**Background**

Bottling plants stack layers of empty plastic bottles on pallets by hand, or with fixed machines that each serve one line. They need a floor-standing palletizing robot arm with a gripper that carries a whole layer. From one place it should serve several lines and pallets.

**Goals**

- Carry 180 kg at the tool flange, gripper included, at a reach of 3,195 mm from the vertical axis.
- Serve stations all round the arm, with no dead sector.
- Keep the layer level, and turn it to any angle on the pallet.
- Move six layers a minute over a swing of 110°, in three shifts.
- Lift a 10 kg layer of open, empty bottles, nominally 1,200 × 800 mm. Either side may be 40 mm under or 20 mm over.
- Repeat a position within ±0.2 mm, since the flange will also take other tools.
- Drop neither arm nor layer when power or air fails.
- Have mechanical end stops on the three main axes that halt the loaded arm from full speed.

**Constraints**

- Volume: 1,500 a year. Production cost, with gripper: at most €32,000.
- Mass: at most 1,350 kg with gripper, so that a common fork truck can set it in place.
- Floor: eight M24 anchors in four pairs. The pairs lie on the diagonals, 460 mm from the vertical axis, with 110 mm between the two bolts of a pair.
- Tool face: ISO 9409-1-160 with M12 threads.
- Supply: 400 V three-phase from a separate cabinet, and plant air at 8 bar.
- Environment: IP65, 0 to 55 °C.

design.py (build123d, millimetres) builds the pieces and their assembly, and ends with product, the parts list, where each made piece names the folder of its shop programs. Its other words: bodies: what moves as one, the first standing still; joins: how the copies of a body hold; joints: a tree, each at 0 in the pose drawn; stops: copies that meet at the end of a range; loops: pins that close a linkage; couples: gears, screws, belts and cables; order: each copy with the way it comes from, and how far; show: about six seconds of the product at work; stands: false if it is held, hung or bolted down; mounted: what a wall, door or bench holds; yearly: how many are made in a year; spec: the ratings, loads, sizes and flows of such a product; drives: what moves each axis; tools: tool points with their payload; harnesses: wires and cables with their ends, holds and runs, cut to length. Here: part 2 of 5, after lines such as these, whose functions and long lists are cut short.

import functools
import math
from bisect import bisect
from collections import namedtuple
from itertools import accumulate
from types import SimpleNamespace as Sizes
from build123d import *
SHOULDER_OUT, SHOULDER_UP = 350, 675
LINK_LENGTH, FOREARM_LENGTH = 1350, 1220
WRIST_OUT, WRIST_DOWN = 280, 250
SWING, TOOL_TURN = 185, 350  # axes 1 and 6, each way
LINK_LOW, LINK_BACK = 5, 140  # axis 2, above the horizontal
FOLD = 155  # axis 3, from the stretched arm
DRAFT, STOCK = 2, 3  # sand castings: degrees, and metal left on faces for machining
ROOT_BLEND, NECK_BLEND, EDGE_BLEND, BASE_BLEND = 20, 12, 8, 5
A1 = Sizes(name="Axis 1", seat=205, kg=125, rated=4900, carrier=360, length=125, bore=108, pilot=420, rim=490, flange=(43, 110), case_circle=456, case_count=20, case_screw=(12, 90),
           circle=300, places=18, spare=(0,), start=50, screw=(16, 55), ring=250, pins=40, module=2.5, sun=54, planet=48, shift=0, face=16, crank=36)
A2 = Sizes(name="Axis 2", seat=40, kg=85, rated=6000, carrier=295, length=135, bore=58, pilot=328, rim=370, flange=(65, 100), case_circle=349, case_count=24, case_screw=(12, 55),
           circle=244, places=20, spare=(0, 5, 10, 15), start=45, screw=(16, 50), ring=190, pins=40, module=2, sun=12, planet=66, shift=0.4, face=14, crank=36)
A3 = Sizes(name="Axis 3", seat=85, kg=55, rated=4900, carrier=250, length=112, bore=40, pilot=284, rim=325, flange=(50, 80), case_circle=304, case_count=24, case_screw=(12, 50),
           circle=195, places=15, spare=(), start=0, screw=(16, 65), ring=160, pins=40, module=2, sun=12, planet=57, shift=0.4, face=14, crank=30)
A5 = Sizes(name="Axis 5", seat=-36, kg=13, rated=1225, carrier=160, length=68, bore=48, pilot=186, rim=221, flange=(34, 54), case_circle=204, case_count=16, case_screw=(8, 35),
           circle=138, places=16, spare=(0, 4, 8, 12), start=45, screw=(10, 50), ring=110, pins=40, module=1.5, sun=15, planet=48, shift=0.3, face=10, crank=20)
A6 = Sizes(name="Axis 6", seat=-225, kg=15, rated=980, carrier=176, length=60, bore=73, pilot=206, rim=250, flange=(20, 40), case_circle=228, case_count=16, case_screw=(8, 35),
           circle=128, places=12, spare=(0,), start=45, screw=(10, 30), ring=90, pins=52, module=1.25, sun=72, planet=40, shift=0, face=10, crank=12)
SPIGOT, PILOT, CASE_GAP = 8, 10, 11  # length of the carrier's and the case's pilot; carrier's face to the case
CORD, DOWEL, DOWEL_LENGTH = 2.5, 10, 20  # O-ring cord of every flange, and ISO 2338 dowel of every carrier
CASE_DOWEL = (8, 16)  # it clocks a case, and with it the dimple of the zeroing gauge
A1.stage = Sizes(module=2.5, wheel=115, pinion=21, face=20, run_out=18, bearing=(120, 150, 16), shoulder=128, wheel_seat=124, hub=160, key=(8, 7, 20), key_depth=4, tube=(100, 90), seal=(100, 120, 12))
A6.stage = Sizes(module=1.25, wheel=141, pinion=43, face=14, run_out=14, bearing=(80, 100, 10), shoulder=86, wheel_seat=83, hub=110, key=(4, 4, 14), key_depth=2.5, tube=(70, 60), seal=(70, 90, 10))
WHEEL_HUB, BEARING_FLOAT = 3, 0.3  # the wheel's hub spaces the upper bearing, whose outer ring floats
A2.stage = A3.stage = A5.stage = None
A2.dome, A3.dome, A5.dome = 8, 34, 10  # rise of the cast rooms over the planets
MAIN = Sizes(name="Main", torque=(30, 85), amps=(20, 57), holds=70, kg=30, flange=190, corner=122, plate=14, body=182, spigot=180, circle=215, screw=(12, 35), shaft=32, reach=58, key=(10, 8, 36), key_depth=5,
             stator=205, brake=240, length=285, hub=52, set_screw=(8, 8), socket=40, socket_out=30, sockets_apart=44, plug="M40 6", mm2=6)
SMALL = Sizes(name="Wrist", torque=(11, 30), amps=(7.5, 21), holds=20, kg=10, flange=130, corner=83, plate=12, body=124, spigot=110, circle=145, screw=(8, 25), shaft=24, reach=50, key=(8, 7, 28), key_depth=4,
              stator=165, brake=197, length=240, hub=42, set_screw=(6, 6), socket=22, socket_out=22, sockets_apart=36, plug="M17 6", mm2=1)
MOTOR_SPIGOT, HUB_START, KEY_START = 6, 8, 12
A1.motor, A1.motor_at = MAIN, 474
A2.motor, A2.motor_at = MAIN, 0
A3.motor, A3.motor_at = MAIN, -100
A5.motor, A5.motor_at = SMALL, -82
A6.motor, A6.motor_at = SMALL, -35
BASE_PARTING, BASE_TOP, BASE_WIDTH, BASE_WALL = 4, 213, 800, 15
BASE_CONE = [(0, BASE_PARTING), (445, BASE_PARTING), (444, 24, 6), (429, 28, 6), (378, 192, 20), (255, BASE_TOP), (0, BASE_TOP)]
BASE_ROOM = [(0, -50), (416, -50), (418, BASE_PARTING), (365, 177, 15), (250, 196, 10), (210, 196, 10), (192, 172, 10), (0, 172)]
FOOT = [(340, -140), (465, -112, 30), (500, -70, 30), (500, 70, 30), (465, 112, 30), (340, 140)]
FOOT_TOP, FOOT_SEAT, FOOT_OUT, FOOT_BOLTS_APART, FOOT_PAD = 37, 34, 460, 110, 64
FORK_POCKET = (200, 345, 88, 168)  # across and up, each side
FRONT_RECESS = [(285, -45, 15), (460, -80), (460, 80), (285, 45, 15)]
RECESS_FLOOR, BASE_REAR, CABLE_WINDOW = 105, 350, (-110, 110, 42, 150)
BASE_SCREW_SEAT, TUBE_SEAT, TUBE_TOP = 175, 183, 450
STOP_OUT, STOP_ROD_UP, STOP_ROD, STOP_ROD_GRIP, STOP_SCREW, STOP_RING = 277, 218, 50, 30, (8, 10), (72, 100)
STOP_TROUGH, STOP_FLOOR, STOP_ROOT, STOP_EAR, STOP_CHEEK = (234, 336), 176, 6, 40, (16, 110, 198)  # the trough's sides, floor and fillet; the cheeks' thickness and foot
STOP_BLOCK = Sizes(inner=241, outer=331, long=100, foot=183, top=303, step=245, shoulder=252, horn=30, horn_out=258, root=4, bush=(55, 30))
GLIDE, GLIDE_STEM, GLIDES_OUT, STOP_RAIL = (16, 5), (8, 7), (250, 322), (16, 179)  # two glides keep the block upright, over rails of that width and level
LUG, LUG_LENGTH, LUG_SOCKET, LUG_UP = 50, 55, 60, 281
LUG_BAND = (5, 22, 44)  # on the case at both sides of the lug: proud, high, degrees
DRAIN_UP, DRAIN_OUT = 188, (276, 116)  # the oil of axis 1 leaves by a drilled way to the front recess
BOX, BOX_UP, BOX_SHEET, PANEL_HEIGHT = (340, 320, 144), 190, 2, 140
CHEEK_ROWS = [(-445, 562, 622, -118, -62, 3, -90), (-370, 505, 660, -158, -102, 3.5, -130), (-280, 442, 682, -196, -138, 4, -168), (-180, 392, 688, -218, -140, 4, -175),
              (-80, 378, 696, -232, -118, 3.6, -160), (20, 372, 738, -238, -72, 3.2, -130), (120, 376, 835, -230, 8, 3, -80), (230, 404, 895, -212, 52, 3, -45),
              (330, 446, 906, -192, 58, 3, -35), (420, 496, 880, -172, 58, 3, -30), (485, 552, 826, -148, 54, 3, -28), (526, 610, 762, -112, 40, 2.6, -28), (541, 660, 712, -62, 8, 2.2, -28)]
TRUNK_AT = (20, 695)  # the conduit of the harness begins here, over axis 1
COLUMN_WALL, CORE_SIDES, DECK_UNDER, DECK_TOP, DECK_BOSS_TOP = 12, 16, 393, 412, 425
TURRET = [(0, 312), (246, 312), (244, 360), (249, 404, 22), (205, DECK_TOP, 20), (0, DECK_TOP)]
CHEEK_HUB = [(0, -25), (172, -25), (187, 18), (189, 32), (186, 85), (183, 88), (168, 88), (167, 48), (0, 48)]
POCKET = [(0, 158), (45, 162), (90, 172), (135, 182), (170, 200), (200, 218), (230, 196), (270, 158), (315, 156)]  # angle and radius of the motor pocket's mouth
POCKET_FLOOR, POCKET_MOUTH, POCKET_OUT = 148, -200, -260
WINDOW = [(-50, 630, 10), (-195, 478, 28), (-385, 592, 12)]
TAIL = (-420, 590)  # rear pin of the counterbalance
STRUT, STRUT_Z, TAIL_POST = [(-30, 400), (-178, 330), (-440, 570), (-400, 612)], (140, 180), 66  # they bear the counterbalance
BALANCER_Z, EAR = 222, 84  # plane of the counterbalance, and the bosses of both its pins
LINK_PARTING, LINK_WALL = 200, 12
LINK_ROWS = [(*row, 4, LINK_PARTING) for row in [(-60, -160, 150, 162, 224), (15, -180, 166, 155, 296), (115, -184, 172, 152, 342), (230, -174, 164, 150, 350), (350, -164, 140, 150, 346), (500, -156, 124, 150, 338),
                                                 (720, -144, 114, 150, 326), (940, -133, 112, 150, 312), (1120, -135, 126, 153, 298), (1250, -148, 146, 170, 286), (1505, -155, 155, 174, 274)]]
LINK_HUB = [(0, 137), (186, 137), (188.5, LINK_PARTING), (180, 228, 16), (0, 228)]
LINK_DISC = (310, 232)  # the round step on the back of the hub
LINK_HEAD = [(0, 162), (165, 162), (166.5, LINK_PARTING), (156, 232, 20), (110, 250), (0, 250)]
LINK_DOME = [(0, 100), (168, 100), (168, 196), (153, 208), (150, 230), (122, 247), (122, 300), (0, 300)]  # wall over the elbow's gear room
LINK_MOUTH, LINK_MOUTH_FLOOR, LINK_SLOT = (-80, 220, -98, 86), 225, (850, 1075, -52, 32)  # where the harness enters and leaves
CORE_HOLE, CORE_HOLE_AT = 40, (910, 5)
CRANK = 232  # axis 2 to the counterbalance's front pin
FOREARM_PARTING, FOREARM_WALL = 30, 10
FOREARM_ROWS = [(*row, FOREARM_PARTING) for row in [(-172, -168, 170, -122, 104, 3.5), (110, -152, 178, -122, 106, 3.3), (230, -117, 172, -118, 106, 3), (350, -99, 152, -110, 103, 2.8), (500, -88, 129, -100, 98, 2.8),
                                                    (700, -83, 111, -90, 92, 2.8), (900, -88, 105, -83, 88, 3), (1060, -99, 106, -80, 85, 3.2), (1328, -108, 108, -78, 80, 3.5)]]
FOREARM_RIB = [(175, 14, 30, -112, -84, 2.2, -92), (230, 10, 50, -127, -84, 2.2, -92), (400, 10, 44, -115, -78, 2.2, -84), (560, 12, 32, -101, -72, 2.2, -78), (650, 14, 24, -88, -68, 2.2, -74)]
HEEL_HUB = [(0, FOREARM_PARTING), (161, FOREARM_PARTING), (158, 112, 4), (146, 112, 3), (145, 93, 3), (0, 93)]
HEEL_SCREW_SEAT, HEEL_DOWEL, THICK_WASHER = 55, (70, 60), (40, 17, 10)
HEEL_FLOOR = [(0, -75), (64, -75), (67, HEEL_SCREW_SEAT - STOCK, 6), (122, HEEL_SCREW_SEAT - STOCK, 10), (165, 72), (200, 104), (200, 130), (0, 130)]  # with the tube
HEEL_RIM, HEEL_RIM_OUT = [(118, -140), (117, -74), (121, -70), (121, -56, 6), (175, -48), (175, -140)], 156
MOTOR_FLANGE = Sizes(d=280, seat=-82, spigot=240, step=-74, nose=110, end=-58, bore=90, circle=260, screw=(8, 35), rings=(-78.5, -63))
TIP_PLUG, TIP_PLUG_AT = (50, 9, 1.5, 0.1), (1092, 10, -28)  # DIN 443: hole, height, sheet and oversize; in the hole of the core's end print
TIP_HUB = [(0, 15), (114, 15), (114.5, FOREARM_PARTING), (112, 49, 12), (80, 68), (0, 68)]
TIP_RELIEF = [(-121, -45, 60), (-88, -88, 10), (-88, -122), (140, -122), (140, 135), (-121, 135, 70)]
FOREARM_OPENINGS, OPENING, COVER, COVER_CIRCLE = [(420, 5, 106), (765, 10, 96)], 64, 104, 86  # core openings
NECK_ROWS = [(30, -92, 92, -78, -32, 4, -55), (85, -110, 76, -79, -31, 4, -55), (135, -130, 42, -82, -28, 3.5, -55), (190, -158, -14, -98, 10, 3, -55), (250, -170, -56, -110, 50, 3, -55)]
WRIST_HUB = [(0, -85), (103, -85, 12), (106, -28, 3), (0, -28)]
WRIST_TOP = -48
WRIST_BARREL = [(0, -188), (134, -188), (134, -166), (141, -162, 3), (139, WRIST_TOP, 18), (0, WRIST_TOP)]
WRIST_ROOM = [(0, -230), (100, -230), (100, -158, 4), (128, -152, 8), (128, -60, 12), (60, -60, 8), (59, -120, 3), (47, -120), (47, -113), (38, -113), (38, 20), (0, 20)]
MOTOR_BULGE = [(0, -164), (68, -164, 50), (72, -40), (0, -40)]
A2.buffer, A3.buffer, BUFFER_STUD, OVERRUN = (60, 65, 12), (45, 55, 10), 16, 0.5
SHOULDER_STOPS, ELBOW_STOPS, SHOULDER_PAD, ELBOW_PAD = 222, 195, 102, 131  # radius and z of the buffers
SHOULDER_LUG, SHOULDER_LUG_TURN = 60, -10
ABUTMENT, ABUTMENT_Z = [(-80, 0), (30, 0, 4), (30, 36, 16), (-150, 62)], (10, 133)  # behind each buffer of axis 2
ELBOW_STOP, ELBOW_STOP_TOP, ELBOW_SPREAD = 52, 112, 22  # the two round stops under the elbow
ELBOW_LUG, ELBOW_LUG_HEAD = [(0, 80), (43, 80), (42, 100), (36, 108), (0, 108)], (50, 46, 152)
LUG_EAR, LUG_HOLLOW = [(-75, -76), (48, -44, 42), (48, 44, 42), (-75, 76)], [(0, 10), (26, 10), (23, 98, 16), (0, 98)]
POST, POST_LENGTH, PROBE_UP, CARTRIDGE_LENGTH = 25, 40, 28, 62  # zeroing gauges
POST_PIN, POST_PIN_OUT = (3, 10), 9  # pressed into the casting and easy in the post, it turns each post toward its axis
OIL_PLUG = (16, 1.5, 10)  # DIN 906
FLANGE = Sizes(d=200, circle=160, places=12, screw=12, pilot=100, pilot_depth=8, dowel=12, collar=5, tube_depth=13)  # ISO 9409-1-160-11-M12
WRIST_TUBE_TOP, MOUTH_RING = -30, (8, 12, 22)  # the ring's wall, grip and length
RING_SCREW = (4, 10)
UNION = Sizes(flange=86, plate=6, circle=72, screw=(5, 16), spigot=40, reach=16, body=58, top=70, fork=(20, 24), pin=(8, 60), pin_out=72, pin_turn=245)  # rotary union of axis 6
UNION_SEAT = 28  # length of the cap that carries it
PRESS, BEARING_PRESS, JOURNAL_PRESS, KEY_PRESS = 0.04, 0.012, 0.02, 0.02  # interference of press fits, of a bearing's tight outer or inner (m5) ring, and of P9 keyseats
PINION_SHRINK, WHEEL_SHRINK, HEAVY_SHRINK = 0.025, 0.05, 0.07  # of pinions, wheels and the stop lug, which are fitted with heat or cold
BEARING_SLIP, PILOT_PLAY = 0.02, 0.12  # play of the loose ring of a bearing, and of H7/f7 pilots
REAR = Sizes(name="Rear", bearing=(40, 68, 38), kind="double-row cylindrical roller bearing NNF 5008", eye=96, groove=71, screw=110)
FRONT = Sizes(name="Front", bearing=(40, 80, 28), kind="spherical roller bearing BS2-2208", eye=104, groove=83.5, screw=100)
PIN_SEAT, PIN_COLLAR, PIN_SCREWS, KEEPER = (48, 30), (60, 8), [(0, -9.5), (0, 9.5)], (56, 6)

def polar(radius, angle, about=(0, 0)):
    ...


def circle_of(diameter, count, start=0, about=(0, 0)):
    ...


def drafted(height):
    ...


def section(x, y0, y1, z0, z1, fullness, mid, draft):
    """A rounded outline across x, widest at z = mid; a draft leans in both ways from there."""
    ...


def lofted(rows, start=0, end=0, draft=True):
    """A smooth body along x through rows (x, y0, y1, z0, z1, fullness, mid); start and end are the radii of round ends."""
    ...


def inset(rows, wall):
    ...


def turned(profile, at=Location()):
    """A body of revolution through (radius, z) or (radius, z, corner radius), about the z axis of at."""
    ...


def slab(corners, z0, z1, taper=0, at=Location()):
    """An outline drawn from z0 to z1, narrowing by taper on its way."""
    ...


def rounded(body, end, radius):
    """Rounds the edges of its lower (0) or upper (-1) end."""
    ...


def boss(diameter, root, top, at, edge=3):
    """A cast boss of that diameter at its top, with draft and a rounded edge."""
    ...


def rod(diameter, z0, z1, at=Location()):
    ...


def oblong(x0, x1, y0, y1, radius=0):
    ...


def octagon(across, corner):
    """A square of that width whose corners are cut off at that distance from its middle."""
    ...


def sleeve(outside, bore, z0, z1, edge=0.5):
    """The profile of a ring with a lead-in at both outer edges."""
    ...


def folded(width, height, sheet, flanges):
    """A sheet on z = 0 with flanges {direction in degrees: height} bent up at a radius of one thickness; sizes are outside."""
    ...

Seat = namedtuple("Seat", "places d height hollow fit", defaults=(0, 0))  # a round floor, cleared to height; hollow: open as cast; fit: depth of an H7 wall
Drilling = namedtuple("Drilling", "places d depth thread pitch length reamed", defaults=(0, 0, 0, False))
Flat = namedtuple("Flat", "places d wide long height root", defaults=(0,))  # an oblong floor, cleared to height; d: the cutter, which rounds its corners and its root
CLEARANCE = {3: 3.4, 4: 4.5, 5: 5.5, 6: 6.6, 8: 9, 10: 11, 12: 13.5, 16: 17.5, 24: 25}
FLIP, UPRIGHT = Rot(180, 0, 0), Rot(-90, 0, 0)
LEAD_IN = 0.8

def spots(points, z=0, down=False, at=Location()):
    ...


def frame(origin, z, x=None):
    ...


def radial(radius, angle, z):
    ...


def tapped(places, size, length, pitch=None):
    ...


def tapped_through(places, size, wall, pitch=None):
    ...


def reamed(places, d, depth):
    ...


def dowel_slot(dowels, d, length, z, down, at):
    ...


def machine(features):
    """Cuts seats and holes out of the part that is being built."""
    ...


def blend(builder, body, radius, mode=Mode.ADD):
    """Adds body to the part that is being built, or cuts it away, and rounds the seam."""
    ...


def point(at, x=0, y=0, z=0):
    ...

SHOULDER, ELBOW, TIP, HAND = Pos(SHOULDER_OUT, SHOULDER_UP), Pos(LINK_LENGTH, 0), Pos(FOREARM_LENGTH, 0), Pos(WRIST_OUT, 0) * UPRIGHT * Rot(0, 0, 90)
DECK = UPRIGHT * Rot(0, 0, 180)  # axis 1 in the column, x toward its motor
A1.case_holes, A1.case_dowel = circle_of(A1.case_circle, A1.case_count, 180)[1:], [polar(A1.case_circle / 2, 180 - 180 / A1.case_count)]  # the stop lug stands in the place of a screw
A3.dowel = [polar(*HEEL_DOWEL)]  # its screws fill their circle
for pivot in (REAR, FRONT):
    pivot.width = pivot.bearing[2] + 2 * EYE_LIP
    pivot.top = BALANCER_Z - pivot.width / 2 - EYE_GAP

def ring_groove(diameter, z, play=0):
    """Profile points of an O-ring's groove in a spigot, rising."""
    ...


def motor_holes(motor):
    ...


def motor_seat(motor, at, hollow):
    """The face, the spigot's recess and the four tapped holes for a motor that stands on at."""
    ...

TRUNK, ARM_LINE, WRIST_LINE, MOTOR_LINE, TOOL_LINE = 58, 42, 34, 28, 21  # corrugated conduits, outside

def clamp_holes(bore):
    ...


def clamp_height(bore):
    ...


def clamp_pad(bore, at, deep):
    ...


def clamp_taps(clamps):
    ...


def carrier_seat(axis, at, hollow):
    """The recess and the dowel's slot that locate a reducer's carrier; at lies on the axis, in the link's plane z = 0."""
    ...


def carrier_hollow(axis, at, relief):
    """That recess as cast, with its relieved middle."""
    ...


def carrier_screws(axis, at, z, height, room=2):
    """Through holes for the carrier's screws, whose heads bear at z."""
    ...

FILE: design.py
def case_seat(axis, at, outside):
    """The face, the pilot bore, the ring of tapped holes and the dowel's slot for a reducer's case."""
    size, length = axis.case_screw
    return [Seat(spots([(0, 0)], axis.joint_face, True, at), outside, 20, axis.pilot - 2 * STOCK), Seat(spots([(0, 0)], axis.joint_face + PILOT + 1, True, at), axis.pilot, PILOT + 2, axis.pilot - 3 * STOCK, PILOT + 1),
            tapped(spots(axis.case_holes, axis.joint_face, True, at), size, length - axis.flange[1] + axis.flange[0] + 3),
            dowel_slot(axis.case_dowel, *CASE_DOWEL, axis.joint_face, True, at)]


def bearing_seat(axis, at, hollow):
    """The bore for the upper bearing of a centre gear, and the relief over its inner ring."""
    _, outside, width = axis.stage.bearing
    floor, depth = axis.seat + axis.stage.bearings_z[1] + width + BEARING_FLOAT, width + BEARING_FLOAT
    return [Seat(spots([(0, 0)], floor, True, at), outside + BEARING_SLIP, depth + 1, hollow, depth), Seat(spots([(0, 0)], floor + 2, True, at), outside - 8, 3, hollow)]


def gear_room(axis, at):
    """The cast room over a reducer's planets."""
    r, top = axis.pilot / 2 - STOCK, axis.seat + axis.sun_z[1] + 7
    return turned([(0, axis.joint_face - 30), (r + drafted(27), axis.joint_face - 30), (r - drafted(top - axis.joint_face + 3), top, 5), (0.6 * r, top + axis.dome), (0, top + axis.dome)], at)


def oil_holes(places, wall):
    return tapped_through(places, OIL_PLUG[0], wall, OIL_PLUG[1])


def post_holes(at):
    return [reamed([at], DOWEL, 18), reamed([at * Pos(POST_PIN_OUT, 0)], POST_PIN[0], POST_PIN[1] / 2 + 1)]


def buffer_holes(axis, places):
    return tapped(places, axis.buffer[2], BUFFER_STUD + 3)


def pin_seat(at, face, hollow=0):
    """The face, the bore and the two tapped holes for a pin of the counterbalance."""
    d, depth = PIN_SEAT[0], PIN_SEAT[1] + 1
    return [Seat([at], face, STOCK + 1, hollow), Seat([at * Pos(0, 0, -depth)], d, depth + 1, hollow, depth), tapped(spots(PIN_SCREWS, -depth, at=at), 10, 29)]


# ---------------------------------------------------------------- Base
FEET = [Rot(0, 0, 45 + 90 * k) for k in range(4)]
FLOOR_BOLTS = [foot * Pos(FOOT_OUT, side * FOOT_BOLTS_APART / 2, FOOT_SEAT) for foot in FEET for side in (-1, 1)]
LOCATING_HOLES = [foot * Pos(FOOT_OUT + 12, 0, FOOT_TOP) for foot in FEET]
BOX_SEAT = frame((-BASE_REAR, 0, BOX_UP), (-1, 0, 0), (0, -1, 0))
BOX_SCREWS = [(x, y) for x in (-140, 140) for y in (-135, -55)]
BASE_POST = Rot(0, 0, 270) * Pos(258, 0, 197)
BASE_DRAIN, BASE_EARTH = radial(DRAIN_OUT[0], 0, DRAIN_UP), FEET[2] * Pos(440, 98, FOOT_TOP)
DRAIN_WAY = oil_holes([BASE_DRAIN], 12)._replace(depth=DRAIN_OUT[0] - DRAIN_OUT[1] + 8)
STOP_ROD_AT = frame((-STOP_OUT, 0, STOP_ROD_UP), (0, 1, 0), (1, 0, 0))
# The lug pushes the block by its horn this far before the block meets a ring, so that axis 1 passes half a turn each way
STOP_TRAVEL = round(polar(A1.rim / 2 + LUG_BAND[0] + LUG_LENGTH, SWING + OVERRUN - 180)[1] + (LUG + STOP_BLOCK.horn) / 2)
STOP_EARS = 2 * (STOP_TRAVEL + STOP_RING[1]) + STOP_BLOCK.long
STOP_EAR_TOP = STOP_ROD_UP + STOP_ROD / 2 + STOP_SCREW[1]
STOP_SCREWS = spots([(-STOP_OUT, side * (STOP_EARS + STOP_EAR) / 2) for side in (-1, 1)], STOP_EAR_TOP)
STOP_RAILS = Flat(spots([(-out, 0) for out in GLIDES_OUT], STOP_RAIL[1]), 16, STOP_RAIL[0] + 4, 2 * (STOP_TRAVEL + STOP_RING[1]), STOCK + 1)
STOP_ROD_WAY = Drilling([STOP_ROD_AT * Pos(0, 0, STOP_EARS / 2 + STOP_EAR)], STOP_ROD, STOP_EARS + 2 * STOP_EAR)  # through both ears in one pass
BASE_FEATURES = [
    Seat([bolt * Pos(0, 0, -FOOT_SEAT) * FLIP for bolt in FLOOR_BOLTS], FOOT_PAD + 4, STOCK + 1), Seat(FLOOR_BOLTS, 50, STOCK + 1), Drilling(FLOOR_BOLTS, CLEARANCE[24], FOOT_SEAT + 1),
    reamed(LOCATING_HOLES, 20, FOOT_TOP), *carrier_seat(A1, Location(), 230), *carrier_screws(A1, Location(), BASE_SCREW_SEAT, STOCK + 1),
    Seat([Pos(0, 0, TUBE_SEAT)], A1.stage.tube[0] - 2 * PRESS, A1.seat - 1 - TUBE_SEAT, A1.stage.tube[1], A1.seat - 2 - TUBE_SEAT), Seat([BASE_POST], POST + 4, 18), *post_holes(BASE_POST),
    tapped(spots(BOX_SCREWS, at=BOX_SEAT), 8, 15), DRAIN_WAY, Drilling([Pos(DRAIN_OUT[1], 0, A1.seat)], 10, A1.seat - DRAIN_UP),
    tapped([BASE_EARTH], 8, 14), Drilling([Pos(-STOP_OUT, 130, STOP_FLOOR)], 10, BASE_WALL + 1), STOP_RAILS, STOP_ROD_WAY, tapped_through(STOP_SCREWS, *STOP_SCREW)]


def fork_pockets(wall=0, reach=480):
    y0, y1, z0, z1 = FORK_POCKET
    return [slab(oblong(side * (y0 - wall), side * (y1 + 8 * wall), z0 - wall, z1 + 5 * wall, 18 + wall), -reach, reach, at=Plane.YZ.location) for side in (-1, 1)]


def box_notch(wall=0):
    return slab(oblong(-520, wall * 1.5 - BASE_REAR, -BOX[0] / 2 - 14 - wall, BOX[0] / 2 + 14 + wall, 8 + wall), BASE_PARTING, STOP_EAR_TOP)


def stop_tray():
    """Adds the tray of the trailing stop, with its two rails, to the part that is being built."""
    near, far, (front, rear), (cheek, start, low), under = STOP_EARS / 2, STOP_EARS / 2 + STOP_EAR, STOP_TROUGH, STOP_CHEEK, FORK_POCKET[3]
    plan = slab([(-rear - cheek, -far, STOP_EAR), (cheek - front, -far, 12), (cheek - front, far, 12), (-rear - cheek, far, STOP_EAR)], under, STOP_EAR_TOP, 1)
    add(plan - slab([(-start, low, 60), (start, low, 60), (near - 10, STOP_EAR_TOP), (10 - near, STOP_EAR_TOP)], -400, 0, at=Plane.YZ.location))
    add(slab(oblong(-rear - cheek - 1.5, 12 - rear, -FORK_POCKET[0], FORK_POCKET[0]), FORK_POCKET[2], under, 1))
    add(rounded(slab(oblong(-rear, -front, -near, near, STOP_ROOT + 2), STOP_FLOOR, STOP_EAR_TOP + 1, -1.2), 0, STOP_ROOT), mode=Mode.SUBTRACT)
    half, end = STOP_RAIL[0] / 2, (STOP_RAILS.long - STOP_RAILS.d) / 2
    add([slab(oblong(-half, half, -end, end, 6), STOP_FLOOR - STOP_RAIL[1] - 1, STOCK, DRAFT, rail) for rail in STOP_RAILS.places])


@functools.cache
def base_outside():
    with BuildPart() as base:
        add(turned(BASE_CONE))
        add(slab(oblong(-500, 500, -BASE_WIDTH / 2, BASE_WIDTH / 2), BASE_PARTING, BASE_TOP + 1, 8), mode=Mode.INTERSECT)
        sides = [face for face in base.faces().filter_by(GeomType.PLANE) if abs(face.center().Y) > FORK_POCKET[1]]
        fillet([edge for face in sides for edge in face.edges() if edge.center().Z > BASE_PARTING + 1], BASE_BLEND)
        add([rounded(slab(FOOT, BASE_PARTING, FOOT_TOP, 2 * DRAFT, foot), -1, BASE_BLEND) for foot in FEET])
        add([boss(FOOT_PAD, BASE_PARTING - FOOT_SEAT, -STOCK - FOOT_SEAT, bolt, 1) for bolt in FLOOR_BOLTS])
        blend(base, rounded(slab(FRONT_RECESS, RECESS_FLOOR, BASE_TOP + 1, -3 * DRAFT), 0, EDGE_BLEND), BASE_BLEND, Mode.SUBTRACT)
        add(carrier_hollow(A1, Location(), 230), mode=Mode.SUBTRACT)
    return base.part


@functools.cache
def base_room():
    with BuildPart() as room:
        add(turned(BASE_ROOM))
        add(slab([(BASE_WALL + 2 - BASE_WIDTH / 2, -50), (BASE_WIDTH / 2 - BASE_WALL - 2, -50), (BASE_WIDTH / 2 - BASE_WALL, BASE_PARTING), (BASE_WIDTH / 2 - BASE_WALL - 29, BASE_TOP),
                  (BASE_WALL + 29 - BASE_WIDTH / 2, BASE_TOP), (BASE_WALL - BASE_WIDTH / 2, BASE_PARTING)], -500, 500, at=Plane.YZ.location), mode=Mode.INTERSECT)
        add([*fork_pockets(10), box_notch(BASE_WALL)], mode=Mode.SUBTRACT)
        add(slab(oblong(FRONT_RECESS[0][0] - 22, 460, -92, 92, 25), RECESS_FLOOR - BASE_WALL, BASE_TOP), mode=Mode.SUBTRACT)
        add(slab(oblong(-BASE_REAR, STOP_CHEEK[0] - STOP_TROUGH[0], -FORK_POCKET[0], FORK_POCKET[0]), STOP_FLOOR - BASE_WALL, BASE_TOP), mode=Mode.SUBTRACT)
        add(slab(oblong(180, DRAIN_OUT[0], -BASE_WALL, BASE_WALL), DRAIN_UP - BASE_WALL, BASE_TOP), mode=Mode.SUBTRACT)
        add(slab(oblong(*CABLE_WINDOW, 20), -BASE_REAR - 30, 30 - BASE_REAR, at=Plane.YZ.location))
        add(boss(A1.stage.tube[1] - 2, 160, BASE_TOP + 30, Location()))
    return room.part


@functools.cache
def base_pocketed():
    with BuildPart() as base:
        add(base_outside())
        for pocket in fork_pockets():
            blend(base, pocket, 3, Mode.SUBTRACT)
        stop_tray()
        add(box_notch(), mode=Mode.SUBTRACT)
    return base.part


def make_base():
    with BuildPart() as base:
        add(base_pocketed())
        add(base_room(), mode=Mode.SUBTRACT)
        machine(BASE_FEATURES)
    return base.part


# ---------------------------------------------------------------- Rotating column
MOTOR_1_SEAT = DECK * Pos(A1.offset, 0, A1.motor_at)
SHOULDER_REACH = SHOULDER_LUG / 2 + 1 + A2.buffer[1]
ABUTMENTS = {side: SHOULDER * Rot(0, 0, end + SHOULDER_LUG_TURN + side * OVERRUN) * Pos(SHOULDER_STOPS, side * SHOULDER_REACH) for side, end in ((-1, LINK_LOW), (1, LINK_BACK))}
SHOULDER_BUFFERS = [at * radial(0, -90 * side, SHOULDER_PAD) for side, at in ABUTMENTS.items()]
REAR.seat = Pos(*TAIL, REAR.top)
COLUMN_POST = SHOULDER * Rot(0, 0, 186) * Pos(204, 0, 92)
COLUMN_CLAMPS = [(TRUNK, Pos(-395, 614, -164) * Rot(0, 0, 220) * FLIP), (ARM_LINE, Pos(-185, 398, 255)),
                 (TRUNK, Pos(*TRUNK_AT, -clamp_height(TRUNK) / 2) * Rot(0, 0, 90))]
# The crown and a pad each on cheek and tail are the casting's datums; the motor's face and the bosses of the oil plugs are its clamping pads
COLUMN_PAD, COLUMN_DATUMS = 44, [Pos(-130, 697, -168) * UPRIGHT, Pos(TAIL[0], TAIL[1] + EAR / 2 + 2, 165) * UPRIGHT]
COLUMN_PLUGS = spots([polar(186, 88), polar(186, 120)], DECK_TOP + 6, at=DECK)
COLUMN_TIE_HOLES = spots([polar(55, 180 + 24 * (k - 4.5)) for k in range(10)], DECK_UNDER - A1.motor_at, True, MOTOR_1_SEAT)  # they also drain the pinion's pocket
COLUMN_OIL_WAYS = spots(circle_of(116, 8), -STOCK + 12, True, SHOULDER)
CABLE_WAY = SHOULDER * Rot(0, 0, 200) * Pos(142, 0, -107) * Rot(0, 50, 0)  # from the motor pocket to the deck
CROWN = Pos(325, 904, -40) * UPRIGHT  # faced where the sprue stood
UPPER_BEARING_1 = A1.seat + A1.stage.bearings_z[1]
COLUMN_FEATURES = [
    *case_seat(A1, DECK, A1.rim + 10), *bearing_seat(A1, DECK, A1.bore), Seat(spots([(0, 0)], DECK_BOSS_TOP + 1, True, DECK), A1.stage.seal[1], 18, A1.bore, 17), *motor_seat(MAIN, MOTOR_1_SEAT, 160),
    *carrier_seat(A2, SHOULDER, 170), *motor_seat(MAIN, SHOULDER * FLIP, 160), *carrier_screws(A2, SHOULDER, 17, 17 + STOCK + 1), Drilling(COLUMN_OIL_WAYS, 8, 32),
    buffer_holes(A2, SHOULDER_BUFFERS), *pin_seat(REAR.seat, EAR + 6, PIN_SEAT[0] - 8), *post_holes(COLUMN_POST), oil_holes(COLUMN_PLUGS, DECK_TOP + 6 - DECK_UNDER), *clamp_taps(COLUMN_CLAMPS),
    Seat([CROWN], 116, 6), Drilling(COLUMN_TIE_HOLES, 8, 24)]


def motor_pocket(wall=0):
    """A funnel from the round floor to the egg-shaped mouth."""
    rims = []
    for z in (4 * wall - STOCK, POCKET_OUT):
        share = max(z / POCKET_MOUTH, 0)
        points = [Vector(*polar(POCKET_FLOOR + 1.3 * wall + (radius - POCKET_FLOOR) * share, angle), z) for angle, radius in POCKET]
        rims.append(Wire([Edge.make_spline(points, periodic=True, parameters=[*(angle for angle, _ in POCKET), 360])]))
    return Solid.make_loft(rims, ruled=True).moved(SHOULDER)


@functools.cache
def column_outside():
    with BuildPart() as column:
        add(lofted(CHEEK_ROWS, draft=False))  # formed by cores on all sides
        blend(column, turned(TURRET, DECK), ROOT_BLEND)
        blend(column, slab(WINDOW, POCKET_OUT, -60), EDGE_BLEND, Mode.SUBTRACT)
        blend(column, motor_pocket(), EDGE_BLEND, Mode.SUBTRACT)
        add(rod(2 * CHEEK_HUB[-2][0] + 12, 40, 100, SHOULDER), mode=Mode.SUBTRACT)
        add(turned(CHEEK_HUB, SHOULDER) - motor_pocket())
        add(boss(A1.stage.seal[1] + 36, DECK_TOP - 5, DECK_BOSS_TOP, DECK))
        add(slab([(*p, 8) for p in octagon(MAIN.flange + 14, MAIN.corner + 1)], DECK_UNDER - 12 - A1.motor_at, STOCK, at=MOTOR_1_SEAT))
        add(slab(STRUT, *STRUT_Z))
        add([boss(COLUMN_PAD, -14, 0, place, 2) for place in COLUMN_DATUMS + COLUMN_PLUGS])
        add(turned([(0, -105), (TAIL_POST / 2 - 8, -105), (TAIL_POST / 2, -95), (TAIL_POST / 2, REAR.top - 80), (EAR / 2, REAR.top - 57, 10), (EAR / 2, REAR.top + STOCK, 3), (0, REAR.top + STOCK)], Pos(*TAIL)))
        for side, at in ABUTMENTS.items():
            block = slab([(x, side * y, *radius) for x, y, *radius in ABUTMENT], *ABUTMENT_Z, at=at)
            block -= slab(oblong(-160, -88, -70, 70), 84, ABUTMENT_Z[1], at=at)
            add(block - turned([(0, 0), (174, 0), (174, 84), (A2.rim / 2 + 5, 84), (A2.rim / 2 + 5, A2.joint_face), (0, A2.joint_face)], SHOULDER))
        add(slab([(0, -14), (0, 14), (-31, 16), (-31, -16)], -60, -14, at=COLUMN_POST))
        add(turned([(0, -66), (9, -66), (17, -57), (17, 0, 2), (0, 0)], COLUMN_POST))
        for (bore, at), deep in zip(COLUMN_CLAMPS, (50, 95, 120)):
            add(clamp_pad(bore, at, deep))
        add(carrier_hollow(A2, SHOULDER, 170), mode=Mode.SUBTRACT)
        add(turned([(0, -10), (82, -10), (80, 10 - STOCK), (78, 12 - STOCK), (35, 12 - STOCK), (35, 50), (0, 50)], SHOULDER), mode=Mode.SUBTRACT)
        add(rod(PIN_SEAT[0] - 8, -PIN_SEAT[1] - 1, 10, REAR.seat), mode=Mode.SUBTRACT)
    return column.part


@functools.cache
def column_rooms():
    """The gear room under the deck, and the hollow of the cheek"""
    r, seat = A1.pilot / 2 - STOCK, A1.stage.bearing[1] / 2
    with BuildPart() as gears:
        add(turned([(0, 270), (r, 270), (r, DECK_UNDER - 4), (r - 4, DECK_UNDER), (seat + 18, DECK_UNDER), (seat + 15, UPPER_BEARING_1), (seat - STOCK, UPPER_BEARING_1), (seat - STOCK, UPPER_BEARING_1 + 13),
                    (A1.bore / 2, UPPER_BEARING_1 + 13), (A1.bore / 2, DECK_BOSS_TOP + 5), (0, DECK_BOSS_TOP + 5)], DECK))
        add(turned([(0, -112), (35, -112), (35, -66), (74, -57), (80, -50), (82, 10), (0, 10)], MOTOR_1_SEAT))
    with BuildPart() as cheek:
        rims = [section(*row, False) for row in inset(CHEEK_ROWS[3:9], COLUMN_WALL + 2)]
        add(Solid.make_loft([Wire.make_polygon([rim @ (k / CORE_SIDES) for k in range(CORE_SIDES)]) for rim in rims], ruled=True))  # a flat-sided core
        add(motor_pocket(COLUMN_WALL), mode=Mode.SUBTRACT)
        add(rod(2 * CHEEK_HUB[1][0] + 8, 0, 100, SHOULDER), mode=Mode.SUBTRACT)
        add(slab([(-300, 300), (400, 300), (400, DECK_TOP + 1), (-300, DECK_TOP + 1)], POCKET_OUT, 100), mode=Mode.SUBTRACT)
        add(slab([(-28, 634), (-28, 800), (-200, 800), (-200, 455)], POCKET_OUT, 0), mode=Mode.SUBTRACT)
        add(rod(64, 20, 215, CABLE_WAY))
    return gears.part, cheek.part


def make_column():
    with BuildPart() as column:
        add(column_outside())
        for room in column_rooms():
            add(room, mode=Mode.SUBTRACT)
        machine(COLUMN_FEATURES)
    return column.part


# ---------------------------------------------------------------- Link arm
PIN_SPAN = math.dist(TAIL, (SHOULDER_OUT, SHOULDER_UP))
CRANK_AT = Rot(0, 0, 90 + math.degrees(math.asin((SHOULDER_UP - TAIL[1]) / PIN_SPAN))) * Pos(CRANK, 0)  # at dead centre with the link arm upright
FRONT.seat, SHOULDER_LUG_AT = CRANK_AT * Pos(0, 0, FRONT.top), Rot(0, 0, SHOULDER_LUG_TURN) * Pos(SHOULDER_STOPS, 0)
SHOULDER_LUG_TOP = SHOULDER_PAD - SHOULDER_LUG / 2
ELBOW_STOPS_AT = [ELBOW * Rot(0, 0, 180 + side * ELBOW_SPREAD) * Pos(ELBOW_STOPS, 0, ELBOW_STOP_TOP) * FLIP for side in (-1, 1)]
LINK_CLAMPS = [(ARM_LINE, Pos(70, -6, 250)), (ARM_LINE, Pos(1160, -10, 310))]
# Four pads, wide apart, are the casting's datums and carry the legs on which it is clamped; where a leg is drilled away a dish is left, in which an oil plug sits
LINK_PAD, LINK_DISH, LINK_PADS = 46, 41, [*spots([(-92, -88), (-92, 88)], 235), *spots([(60, -85), (60, 85)], 284, at=ELBOW)]
LINK_PLUGS = [pad * Pos(0, 0, -8) for pad in LINK_PADS]
LINK_BOSSES = [Pos(620, 70, 330), Pos(780, 66, 320)]  # tapped M10 and capped, for the user's hose holders
CORE_PLUG_SEAT = Pos(*CORE_HOLE_AT, 151) * FLIP
LINK_SEATS = case_seat(A2, Location(), A2.rim + 8), case_seat(A3, ELBOW, A3.rim + 9)
LINK_FEATURES = [
    Seat([CORE_PLUG_SEAT], CORE_HOLE + 10, 2, CORE_HOLE - 5), Seat([CORE_PLUG_SEAT * Pos(0, 0, -LINK_WALL - 1)], CORE_HOLE, LINK_WALL + 2, CORE_HOLE - 5),
    *LINK_SEATS[0], *LINK_SEATS[1], Drilling(ELBOW_STOPS_AT, 24, 4), *pin_seat(FRONT.seat, EAR - 16),
    tapped(LINK_BOSSES, 10, 12), Drilling(LINK_PADS, LINK_DISH, 0), oil_holes(LINK_PLUGS, 36), *clamp_taps(LINK_CLAMPS)]


@functools.cache
def link_arm_outside():
    with BuildPart() as arm:
        add(lofted(LINK_ROWS, end=LINK_ROWS[-1][2]))
        blend(arm, turned(LINK_HUB), EDGE_BLEND)
        add(turned(LINK_HEAD, ELBOW))
        ear = [(-80, -75), (EAR / 2, -EAR / 2 + 6, 36), (EAR / 2, EAR / 2 - 6, 36), (-80, 75)]
        add([slab(ear, LINK_PARTING, z, DRAFT, CRANK_AT) for z in (A2.joint_face + 1, FRONT.top + STOCK)])
        add(boss(FRONT.eye + 14, 50, STOCK, FRONT.seat), mode=Mode.SUBTRACT)
        half = SHOULDER_LUG / 2
        add(slab(oblong(-half, half, -half, half, 5), SHOULDER_LUG_TOP, 170, -DRAFT, SHOULDER_LUG_AT))
        add([boss(ELBOW_STOP, -74, 0, place, 5) for place in ELBOW_STOPS_AT])
        add([boss(26, -24, 0, place) for place in LINK_BOSSES])
        add(boss(LINK_DISC[0], LINK_PARTING, LINK_DISC[1], Location()))
        add([boss(LINK_PAD, -24, 0, place, 2) for place in LINK_PADS])
        add(clamp_pad(*LINK_CLAMPS[1], 26))
        add([gear_room(A2, Location()), gear_room(A3, ELBOW)], mode=Mode.SUBTRACT)
    return arm.part


def link_arm_prints():
    return [slab(oblong(*LINK_MOUTH, 85), LINK_MOUTH_FLOOR, 352, DRAFT), slab(oblong(*LINK_SLOT, 38), 270, 350, DRAFT), boss(CORE_HOLE - 6, 180, 138, Pos(*CORE_HOLE_AT))]


@functools.cache
def link_arm_room():
    with BuildPart() as room:
        add(lofted(inset(LINK_ROWS[2:10], LINK_WALL)))
        add([turned(LINK_DOME, ELBOW), *(boss(ELBOW_STOP, -36, -76, place) for place in ELBOW_STOPS_AT)], mode=Mode.SUBTRACT)
        add(slab([(-60, -58), (32, -32, 8), (32, 32, 8), (-60, 58)], A2.joint_face, LINK_PARTING, at=SHOULDER_LUG_AT), mode=Mode.SUBTRACT)  # ties the lug to the hub
        add(rod(2 * LINK_HUB[1][0] - 12, 100, LINK_MOUTH_FLOOR), mode=Mode.SUBTRACT)
        for core_print in link_arm_prints():
            add(core_print)
        add(clamp_pad(*LINK_CLAMPS[0], 30), mode=Mode.SUBTRACT)
    return room.part


def make_link_arm():
    with BuildPart() as arm:
        add(link_arm_outside())
        add(link_arm_room(), mode=Mode.SUBTRACT)
        plug_face, *others = LINK_FEATURES
        machine([plug_face])
        machine(others)
    return arm.part


def make_thread_cap():
    with BuildPart() as cap:
        add(turned([(0, -8), (4.5, -8), (5, -7), (5, 0), (7.5, 0), (7.5, 2, 1.5), (0, 2)]))
    return cap.part


def make_core_plug():
    with BuildPart() as plug:
        add(turned([(0, 0), (CORE_HOLE / 2 - 3, 0), (CORE_HOLE / 2 - 3, -10), (CORE_HOLE / 2 - 1, -10), (CORE_HOLE / 2 + 0.5, -8), (CORE_HOLE / 2 + 0.5, 0), (CORE_HOLE / 2 + 4, 0), (CORE_HOLE / 2 + 4, 3, 2), (0, 3)]))
    return plug.part


# ---------------------------------------------------------------- Forearm
ELBOW_BOW = math.degrees(math.asin((ELBOW_STOP / 2 + A3.buffer[1] + ELBOW_LUG_HEAD[0] / 2 + 1) / 2 / ELBOW_STOPS))  # half the angle from a stop to its lug
ELBOW_LUGS = [Rot(0, 0, end + side * (ELBOW_SPREAD + OVERRUN + 2 * ELBOW_BOW)) * Pos(ELBOW_STOPS, 0) for side, end in ((1, FOLD - 180), (-1, 180))]
ELBOW_HEADS = [lug * Rot(0, 0, -side * (90 + ELBOW_BOW)) for side, lug in zip((1, -1), ELBOW_LUGS)]
ELBOW_BUFFERS = [head * radial(ELBOW_LUG_HEAD[0] / 2 + drafted(ELBOW_LUG_HEAD[2] - ELBOW_PAD), 0, ELBOW_PAD) * Rot(0, -DRAFT, 0) for head in ELBOW_HEADS]
LUG_HOLLOW_AT = ELBOW_LUGS[1] * Pos(8, 0)
FOREARM_POST = Rot(0, 0, 50) * Pos(182, 0, 120)
FOREARM_CLAMPS = [(WRIST_LINE, Pos(640, 14, 108)), (WRIST_LINE, Pos(890, 8, 102))]
FOREARM_PLUGS = spots([(0, 52), (0, -52)], 84, at=TIP)
FOREARM_OIL_WAYS = spots(circle_of(82, 2, 90), HEEL_SCREW_SEAT - STOCK, True)
BRACKET, BRACKET_SEAT, BRACKET_SCREWS = (80, 60, 6, 215), Pos(285, 40, 116), [(-22, -8), (22, -8)]
COVER_SEATS = [Pos(*at) for at in FOREARM_OPENINGS]

HEEL_SCREWS, MOTOR_FLANGE_SCREWS = spots(A3.carrier_holes, HEEL_SCREW_SEAT, True), circle_of(MOTOR_FLANGE.circle, 8, 22.5)
HEEL_SPOT_FACES = Seat(HEEL_SCREWS, THICK_WASHER[0] + 2, STOCK + 1)
HEEL_SEATS = [Seat(spots([(0, 0)], z, True), *sizes) for z, *sizes in (
    (MOTOR_FLANGE.seat, MOTOR_FLANGE.d + 2, STOCK + 1, MOTOR_FLANGE.spigot - 8), (MOTOR_FLANGE.step + 2, MOTOR_FLANGE.spigot, 11, MOTOR_FLANGE.spigot - 8, 10),
    (MOTOR_FLANGE.step + 2, MOTOR_FLANGE.nose + 24, STOCK + 1, MOTOR_FLANGE.nose - 8), (MOTOR_FLANGE.end + 2, MOTOR_FLANGE.nose, 17, MOTOR_FLANGE.nose - 8, 16))]
TIP_PLUG_SEAT = frame(TIP_PLUG_AT, (1, 0, 0))
TIP_PLUG_BORE = Seat([TIP_PLUG_SEAT * Pos(0, 0, -12)], TIP_PLUG[0], 24)
FOREARM_FEATURES = [
    *carrier_seat(A3, Location(), 116), *HEEL_SEATS, tapped(spots(MOTOR_FLANGE_SCREWS, MOTOR_FLANGE.seat, True), MOTOR_FLANGE.screw[0], 18), TIP_PLUG_BORE,
    HEEL_SPOT_FACES, Drilling(HEEL_SCREWS, CLEARANCE[A3.screw[0]], A3.seat - HEEL_SCREW_SEAT + STOCK), Drilling(FOREARM_OIL_WAYS, 8, 34),
    *case_seat(A5, TIP, A5.rim + 11), *post_holes(FOREARM_POST), buffer_holes(A3, ELBOW_BUFFERS), oil_holes(FOREARM_PLUGS, 24), *clamp_taps(FOREARM_CLAMPS), tapped(spots(BRACKET_SCREWS, at=BRACKET_SEAT), 8, 12),
    tapped([place for seat in COVER_SEATS for place in spots(circle_of(COVER_CIRCLE, 4, 45), at=seat)], 5, 10)]


@functools.cache
def forearm_outside():
    with BuildPart() as arm:
        add(lofted(FOREARM_ROWS, -FOREARM_ROWS[0][0], FOREARM_ROWS[-1][2]))
        add(lofted(FOREARM_RIB))
        add(slab(TIP_RELIEF, A5.joint_face - STOCK + 1, -100, -DRAFT, TIP), mode=Mode.SUBTRACT)
        add(turned(TIP_HUB, TIP))
        add(rod(2 * HEEL_HUB[3][0] + 8, 80, 130), mode=Mode.SUBTRACT)
        add(turned(HEEL_HUB))
        add(boss(MOTOR_FLANGE.d + 8, -140, MOTOR_FLANGE.seat - STOCK, Location(), 2), mode=Mode.SUBTRACT)
        add([slab(LUG_EAR, FOREARM_PARTING, z, DRAFT, ELBOW_LUGS[1]) for z in (20, 92)])
        add([turned(ELBOW_LUG, place) for place in ELBOW_LUGS])
        long, wide, top = ELBOW_LUG_HEAD
        add([slab(oblong(-long / 2, long / 2, -wide / 2, wide / 2, 5), top, 100, -DRAFT, head) for head in ELBOW_HEADS])
        add(turned(LUG_HOLLOW, LUG_HOLLOW_AT), mode=Mode.SUBTRACT)
        add(boss(POST + 5, -85, 0, FOREARM_POST, 2))
        add([boss(COVER + 4, -30, 0, seat, 2) for seat in COVER_SEATS])
        add([boss(30, -20, 0, place) for place in FOREARM_PLUGS])
        add([clamp_pad(bore, at, 26) for bore, at in FOREARM_CLAMPS])
        add(slab(oblong(-BRACKET[0] / 2, BRACKET[0] / 2, -BRACKET[1] / 2, BRACKET[1] / 2, 8), 0, -24, -DRAFT, BRACKET_SEAT))
        add([gear_room(A5, TIP), carrier_hollow(A3, Location(), 116)], mode=Mode.SUBTRACT)
    return arm.part


def forearm_prints():
    """The core stands in the drag on a print at each end, under the heel and beyond the end wall; three more in the cope hold it down."""
    wall, (_, y, z), half = FOREARM_LENGTH + TIP_RELIEF[0][0], TIP_PLUG_AT, TIP_PLUG[0] / 2 + 5
    tip = slab(oblong(wall - 6, wall + 90, y - half, y + half), A5.joint_face - STOCK + 2, z - half - 10, DRAFT)
    return [boss(2 * HEEL_RIM[1][0] - 4, MOTOR_FLANGE.seat - STOCK, -160, Location()), tip - forearm_outside(), boss(56, HEEL_SCREW_SEAT - 2 * STOCK, 135, Location()),
            *(boss(OPENING - 3, -40, 36, seat) for seat in COVER_SEATS)]


@functools.cache
def forearm_room():
    """The hollow of the arm, with the room round the axis 3 pinion"""
    with BuildPart() as room:
        heel, floor = FOREARM_ROWS[0], HEEL_SCREW_SEAT - STOCK
        add(lofted(inset([(heel[0] + FOREARM_WALL, *heel[1:]), *FOREARM_ROWS[1:-2], (FOREARM_LENGTH + TIP_RELIEF[0][0] - 16, *FOREARM_ROWS[-2][1:])], FOREARM_WALL), -heel[0] - FOREARM_WALL))
        add(rod(2 * HEEL_RIM[2][0] + 2, MOTOR_FLANGE.seat - STOCK, -50))
        rim = turned(HEEL_RIM) & rod(2 * HEEL_RIM[-1][0] - 2, -140, 0, Pos(HEEL_RIM_OUT + 1 - HEEL_RIM[-1][0], 0))
        add([turned(HEEL_FLOOR), rim, rod(MOTOR_FLANGE.d, -140, MOTOR_FLANGE.seat - STOCK)], mode=Mode.SUBTRACT)
        add(boss(90, 110, 82, ELBOW_LUGS[0]), mode=Mode.SUBTRACT)
        add([turned([(0, -80), (52, -80), (49, floor, 2), (0, floor)]), rod(TIP_PLUG[0] - 2 * STOCK, -20, 20, TIP_PLUG_SEAT)])
        for core_print in forearm_prints():
            add(core_print)
    return room.part


def make_forearm():
    with BuildPart() as arm:
        add(forearm_outside())
        add(forearm_room(), mode=Mode.SUBTRACT)
        machine(FOREARM_FEATURES)
    return arm.part


MOTOR_FLANGE_OUTSIDE = [*sleeve(MOTOR_FLANGE.d, 0, A3.motor_at, MOTOR_FLANGE.seat, 1)[1:-1], *(
    corner for d, start, end in ((MOTOR_FLANGE.spigot - PILOT_PLAY / 2, MOTOR_FLANGE.seat, MOTOR_FLANGE.step), (MOTOR_FLANGE.nose - PILOT_PLAY, MOTOR_FLANGE.step, MOTOR_FLANGE.end))
    for corner in ((d / 2, start), (d / 2, end - LEAD_IN), (d / 2 - LEAD_IN, end)))]
MOTOR_FLANGE_BORE = [(MAIN.spigot / 2 + LEAD_IN, A3.motor_at), (MAIN.spigot / 2, A3.motor_at + LEAD_IN), (MAIN.spigot / 2, A3.motor_at + MOTOR_SPIGOT + 1),
                     (MOTOR_FLANGE.bore / 2, A3.motor_at + MOTOR_SPIGOT + 1), (MOTOR_FLANGE.bore / 2, MOTOR_FLANGE.end)]
MOTOR_FLANGE_HOLES = [tapped_through(spots(motor_holes(MAIN), A3.motor_at, True), MAIN.screw[0], MOTOR_FLANGE.step - A3.motor_at),
                      Drilling(spots(MOTOR_FLANGE_SCREWS, A3.motor_at, True), CLEARANCE[MOTOR_FLANGE.screw[0]], MOTOR_FLANGE.seat - A3.motor_at)]
MOTOR_FLANGE_RINGS = list(zip((MOTOR_FLANGE.spigot, MOTOR_FLANGE.nose), MOTOR_FLANGE.rings))


def make_motor_flange():
    with BuildPart() as flange:
        add(turned([*MOTOR_FLANGE_OUTSIDE, *MOTOR_FLANGE_BORE[::-1]]))
        add([turned(ring_groove(*ring)) for ring in MOTOR_FLANGE_RINGS], mode=Mode.SUBTRACT)
        machine(MOTOR_FLANGE_HOLES)
    return flange.part


def make_tip_plug():
    d, high, sheet, over = TIP_PLUG
    r = (d + over) / 2
    with BuildPart() as plug:
        add(turned([(0, 0), (r, 0, 2 * sheet), (r, high), (r - sheet, high), (r - sheet, sheet, sheet), (0, sheet)]))
    return plug.part


def make_access_cover():
    with BuildPart() as cover:
        with BuildSketch():
            Circle(COVER / 2)
            with Locations(*circle_of(COVER_CIRCLE, 4, 45)):
                Circle(CLEARANCE[5] / 2, mode=Mode.SUBTRACT)
        extrude(amount=BOX_SHEET)
    return cover.part


BRACKET_CLAMP = (ARM_LINE, frame((0, BRACKET[1] / 2, BRACKET[3] - 40), (0, 1, 0), (1, 0, -1)))
BRACKET_HOLES, BRACKET_TAPS = [Drilling(spots(BRACKET_SCREWS, BRACKET[2]), CLEARANCE[8], BRACKET[2])], [tapped_through(spots(clamp_holes(ARM_LINE), at=BRACKET_CLAMP[1]), 6, BRACKET[2])]


def make_elbow_bracket():
    with BuildPart() as bracket:
        add(folded(*BRACKET[:3], {90: BRACKET[3]}))
        machine(BRACKET_HOLES + BRACKET_TAPS)
    return bracket.part


# ---------------------------------------------------------------- Wrist
MOTOR_6_SEAT = HAND * Pos(A6.offset, 0, A6.motor_at)
WRIST_POSTS = [Rot(0, 0, -43) * Pos(130, 0, -20), HAND * Rot(0, 0, 180) * Pos(144, 0, -208) * FLIP]
WRIST_CLAMPS = [(MOTOR_LINE, frame((192, WRIST_TOP + 11, 50), (0, 1, 0), (0, 0, -1))), (TOOL_LINE, frame((WRIST_OUT + 151, -95, 0), (1, 0, 0), (0, 1, 0))),
                (TOOL_LINE, Pos(WRIST_OUT, -100, 166) * Rot(0, 0, -35))]
WRIST_PLUGS = spots([polar(82, 205), polar(82, 285)], WRIST_TOP, at=HAND)
WRIST_TIE_HOLES = spots([(122, -5), (116, -55)], -84, True)
UNION_PIN = HAND * Rot(0, 0, UNION.pin_turn) * Pos(UNION.pin_out, 0, WRIST_TOP + 18)
WRIST_SCREW_SEAT = A5.motor_at + 15
WRIST_FEATURES = [
    *carrier_seat(A5, Location(), 100), *motor_seat(SMALL, Pos(0, 0, A5.motor_at) * FLIP, 100), *carrier_screws(A5, Location(), WRIST_SCREW_SEAT, 16, 7),
    *case_seat(A6, HAND, A6.rim + 8), *motor_seat(SMALL, MOTOR_6_SEAT, 96), *bearing_seat(A6, HAND, 76),
    Seat([HAND * Pos(0, 0, WRIST_TOP)], A6.stage.seal[1] + 16, 17, 76), Seat([HAND * Pos(0, 0, WRIST_TOP - A6.stage.seal[2])], A6.stage.seal[1], A6.stage.seal[2] + 1, 76, A6.stage.seal[2]),
    *post_holes(WRIST_POSTS[0]), *post_holes(WRIST_POSTS[1]), reamed([UNION_PIN], UNION.pin[0], 16), oil_holes(WRIST_PLUGS, 12), Drilling(WRIST_TIE_HOLES, CLEARANCE[6], 56), *clamp_taps(WRIST_CLAMPS)]


@functools.cache
def wrist_housing_outside():
    with BuildPart() as wrist:
        add(turned(WRIST_BARREL, HAND))
        blend(wrist, lofted(NECK_ROWS), NECK_BLEND)
        add(turned(MOTOR_BULGE, HAND * Pos(A6.offset, 0)))
        add(turned(WRIST_HUB))
        add(slab([(*p, 6) for p in octagon(SMALL.flange + 2, SMALL.corner + 1)], -24, STOCK, at=MOTOR_6_SEAT))
        add([boss(POST + 5, -40, 0, WRIST_POSTS[0], 2), boss(22, -22, 0, UNION_PIN)])
        add(turned([(0, -70), (16, -70, 10), (15, 0, 2), (0, 0)], WRIST_POSTS[1]))
        for (bore, at), deep in zip(WRIST_CLAMPS, (20, 18, 38)):
            add(clamp_pad(bore, at, deep))
        add(carrier_hollow(A5, Location(), 90), mode=Mode.SUBTRACT)
        add(rod(100, -100, 0), mode=Mode.SUBTRACT)
    return wrist.part


@functools.cache
def wrist_room():
    with BuildPart() as room:
        add(turned(WRIST_ROOM, HAND))
        add(turned([(0, -114), (46, -114, 20), (50, 40), (0, 40)], MOTOR_6_SEAT))
    return room.part


def make_wrist_housing():
    with BuildPart() as wrist:
        add(wrist_housing_outside())
        add(wrist_room(), mode=Mode.SUBTRACT)
        machine(WRIST_FEATURES)
    return wrist.part


def notch(post, turn, radius, seat):
    """The dimple that a zeroing gauge finds when the other link stands at that turn"""
    x, y, z = point(post, z=PROBE_UP)
    return Drilling([radial(radius, math.degrees(math.atan2(y, x)) - turn, z - seat)], 5, 0.5)


# Zeroed with the column to the front, the link arm upright, and forearm and flange level
A1.notch, A2.notch = notch(BASE_POST, 180, A1.pilot / 2 - 1, A1.seat), notch(SHOULDER.inverse() * COLUMN_POST, 90, A2.rim / 2, A2.seat)
A3.notch, A5.notch = notch(FOREARM_POST, 90, A3.rim / 2, A3.seat), notch(WRIST_POSTS[0], 0, A5.rim / 2, A5.seat)
A6.notch = notch(HAND.inverse() * WRIST_POSTS[1], 90, FLANGE.d / 2, -WRIST_DOWN)
FLANGE_THICK = WRIST_DOWN + A6.seat
TOOL_DOWEL, *TOOL_HOLES = circle_of(FLANGE.circle, FLANGE.places)
FLANGE_OUTSIDE = sleeve(FLANGE.d, 0, 0, FLANGE_THICK + FLANGE.collar, 1)[1:-1]
FLANGE_FRONT = [(FLANGE.pilot / 2 + LEAD_IN, 0), (FLANGE.pilot / 2, LEAD_IN), (FLANGE.pilot / 2, FLANGE.pilot_depth), (A6.stage.tube[1] / 2, FLANGE.pilot_depth)]
TUBE_GRIP = (A6.stage.tube[0] - PRESS) / 2
FLANGE_BACK = [(A6.carrier / 2 + LEAD_IN, FLANGE_THICK + FLANGE.collar), (A6.carrier / 2, FLANGE_THICK + FLANGE.collar - LEAD_IN), (A6.carrier / 2, FLANGE_THICK), (TUBE_GRIP + LEAD_IN, FLANGE_THICK),
               (TUBE_GRIP, FLANGE_THICK - LEAD_IN), (TUBE_GRIP, FLANGE_THICK - FLANGE.tube_depth), (A6.stage.tube[1] / 2, FLANGE_THICK - FLANGE.tube_depth)]
FLANGE_FEATURES = [*carrier_screws(A6, Pos(0, 0, WRIST_DOWN), 11 - WRIST_DOWN, 12), tapped(spots(TOOL_HOLES, down=True), FLANGE.screw, 18)._replace(depth=21),
                   reamed(spots([TOOL_DOWEL], down=True), FLANGE.dowel, 12), dowel_slot(A6.dowel, DOWEL, DOWEL_LENGTH, FLANGE_THICK, False, Location())]


def make_tool_flange():
    with BuildPart() as flange:
        add(turned([*FLANGE_OUTSIDE, *FLANGE_BACK, *FLANGE_FRONT[::-1]]))
        machine([*FLANGE_FEATURES, A6.notch])
    return flange.part


# ---------------------------------------------------------------- Cable tubes, stops and zeroing gauges
A1.tube_z, A6.tube_z = (TUBE_SEAT, TUBE_TOP), (A6.seat - FLANGE.tube_depth, WRIST_TUBE_TOP)


def tube_profile(axis):
    return sleeve(axis.stage.tube[0] + PRESS, axis.stage.tube[1], 0, axis.tube_z[1] - axis.tube_z[0], 1)


def tube_groove(axis):
    """Its radius and span; it takes the set screw of the ring or cap on its end."""
    middle = axis.tube_z[1] - axis.tube_z[0] - MOUTH_RING[1] / 2
    return axis.stage.tube[0] / 2 + MOUTH_RING[0] - RING_SCREW[1], (middle - 2.5, middle + 2.5)


def make_cable_tube(axis):
    root, span = tube_groove(axis)
    with BuildPart() as tube:
        add(turned(tube_profile(axis)))
        add(turned(oblong(root, root + 5, *span)), mode=Mode.SUBTRACT)
    return tube.part


def mouth_profile(axis):
    (outside, bore), (wall, grip, length) = axis.stage.tube, MOUTH_RING
    return [(outside / 2 + LEAD_IN, 0), (outside / 2 + wall, 0), (outside / 2 + wall, length - 2), (outside / 2 + wall - 2, length),
            (bore / 2 + 6, length), (bore / 2 + 2, length - 3), (bore / 2, length - 7), (bore / 2, grip), (outside / 2 - PRESS / 2, grip), (outside / 2 - PRESS / 2, LEAD_IN)]


def mouth_holes(axis):
    return [tapped_through([radial(axis.stage.tube[0] / 2 + MOUTH_RING[0], 0, MOUTH_RING[1] / 2)], RING_SCREW[0], MOUTH_RING[0])]


def make_mouth_ring(axis):
    with BuildPart() as ring:
        add(turned(mouth_profile(axis)))
        machine(mouth_holes(axis))
    return ring.part


CAP_GRIP = (A6.stage.tube[0] - PRESS) / 2
CAP_OUTSIDE = sleeve(UNION.flange, 0, 0, UNION_SEAT)[1:-1]
CAP_BORE = [(CAP_GRIP + LEAD_IN, 0), (CAP_GRIP, LEAD_IN), (CAP_GRIP, MOUTH_RING[1]), (UNION.spigot / 2, MOUTH_RING[1]), (UNION.spigot / 2, UNION_SEAT - LEAD_IN), (UNION.spigot / 2 + LEAD_IN, UNION_SEAT)]
UNION_SCREWS = circle_of(UNION.circle, 4)
CAP_HOLES = [*mouth_holes(A6), tapped(spots(UNION_SCREWS, UNION_SEAT), UNION.screw[0], 11.5)._replace(depth=13.5)]
UNION_INLETS, UNION_OUTLETS = spots([(0, -12), (0, 12)], UNION.top), spots([(0, -9), (0, 9)], -UNION.reach, True)  # bus and air
PORT = 8


def ports(places, d):
    """Sockets and push-in collars on a bought unit."""
    return [rod(d, -1, PORT, place) for place in places]


def make_union_cap():
    with BuildPart() as cap:
        add(turned([*CAP_OUTSIDE, *CAP_BORE[::-1]]))
        machine(CAP_HOLES)
    return cap.part


def union_spindle(play=0):
    neck, drum = UNION.spigot / 2 - 5 + play, UNION.spigot / 2 + play
    return turned([(0, 0), (neck, 0), (neck, 16 - play), (drum, 16 - play), (drum, UNION.top - 12 + play), (0, UNION.top - 12 + play)])


def make_union_rotor():
    with BuildPart() as rotor:
        add([rod(UNION.flange, 0, UNION.plate), rod(UNION.spigot - PILOT_PLAY, -UNION.reach, 0), union_spindle(), *ports(UNION_OUTLETS, 12)])
        machine([Drilling(spots(UNION_SCREWS, UNION.plate), CLEARANCE[UNION.screw[0]], UNION.plate)])
    return rotor.part


def make_union_stator():
    """Its fork rides on a pin of the wrist housing."""
    with BuildPart() as stator:
        add([turned(sleeve(UNION.body, 0, UNION.plate + 1, UNION.top, 2)), *ports(UNION_INLETS, 12)])
        add(slab(oblong(0, UNION.pin_out + 9, -11, 11, 3), *UNION.fork))
        half = UNION.pin[0] / 2 + 0.1
        add([union_spindle(0.1), slab(oblong(UNION.pin_out - 8, UNION.pin_out + 20, -half, half, 4), *UNION.fork)], mode=Mode.SUBTRACT)
    return stator.part


LUG_ROOT = [(LUG / 2 - 1, -LUG_SOCKET), ((LUG + HEAVY_SHRINK) / 2, 2 - LUG_SOCKET), ((LUG + HEAVY_SHRINK) / 2, 0)]
LUG_TIP = [(LUG / 2 - 4, LUG_LENGTH), (LUG / 2, LUG_LENGTH - 4), (LUG / 2, 1)]


def make_stop_lug():
    with BuildPart() as lug:
        add(turned([(0, -LUG_SOCKET), *LUG_ROOT, *LUG_TIP[::-1], (0, LUG_LENGTH)]))
    return lug.part


# The rod is bright bar, h9. Its ends are eased for the drilled ears, and the set screws push them down by that much; the glides then stand 1 above the milled rails
STOP_ROD_LENGTH, STOP_ROD_PLAY, STOP_ROD_EASED = STOP_EARS + 2 * STOP_ROD_GRIP, 0.06, 0.6
STOP_ROD_END = [(STOP_ROD / 2 - less, z) for less, z in ((STOP_ROD_EASED + 2, 0), (STOP_ROD_EASED, 2), (STOP_ROD_EASED, STOP_ROD_GRIP + 2), (STOP_ROD_PLAY / 2, STOP_ROD_GRIP + 4))]
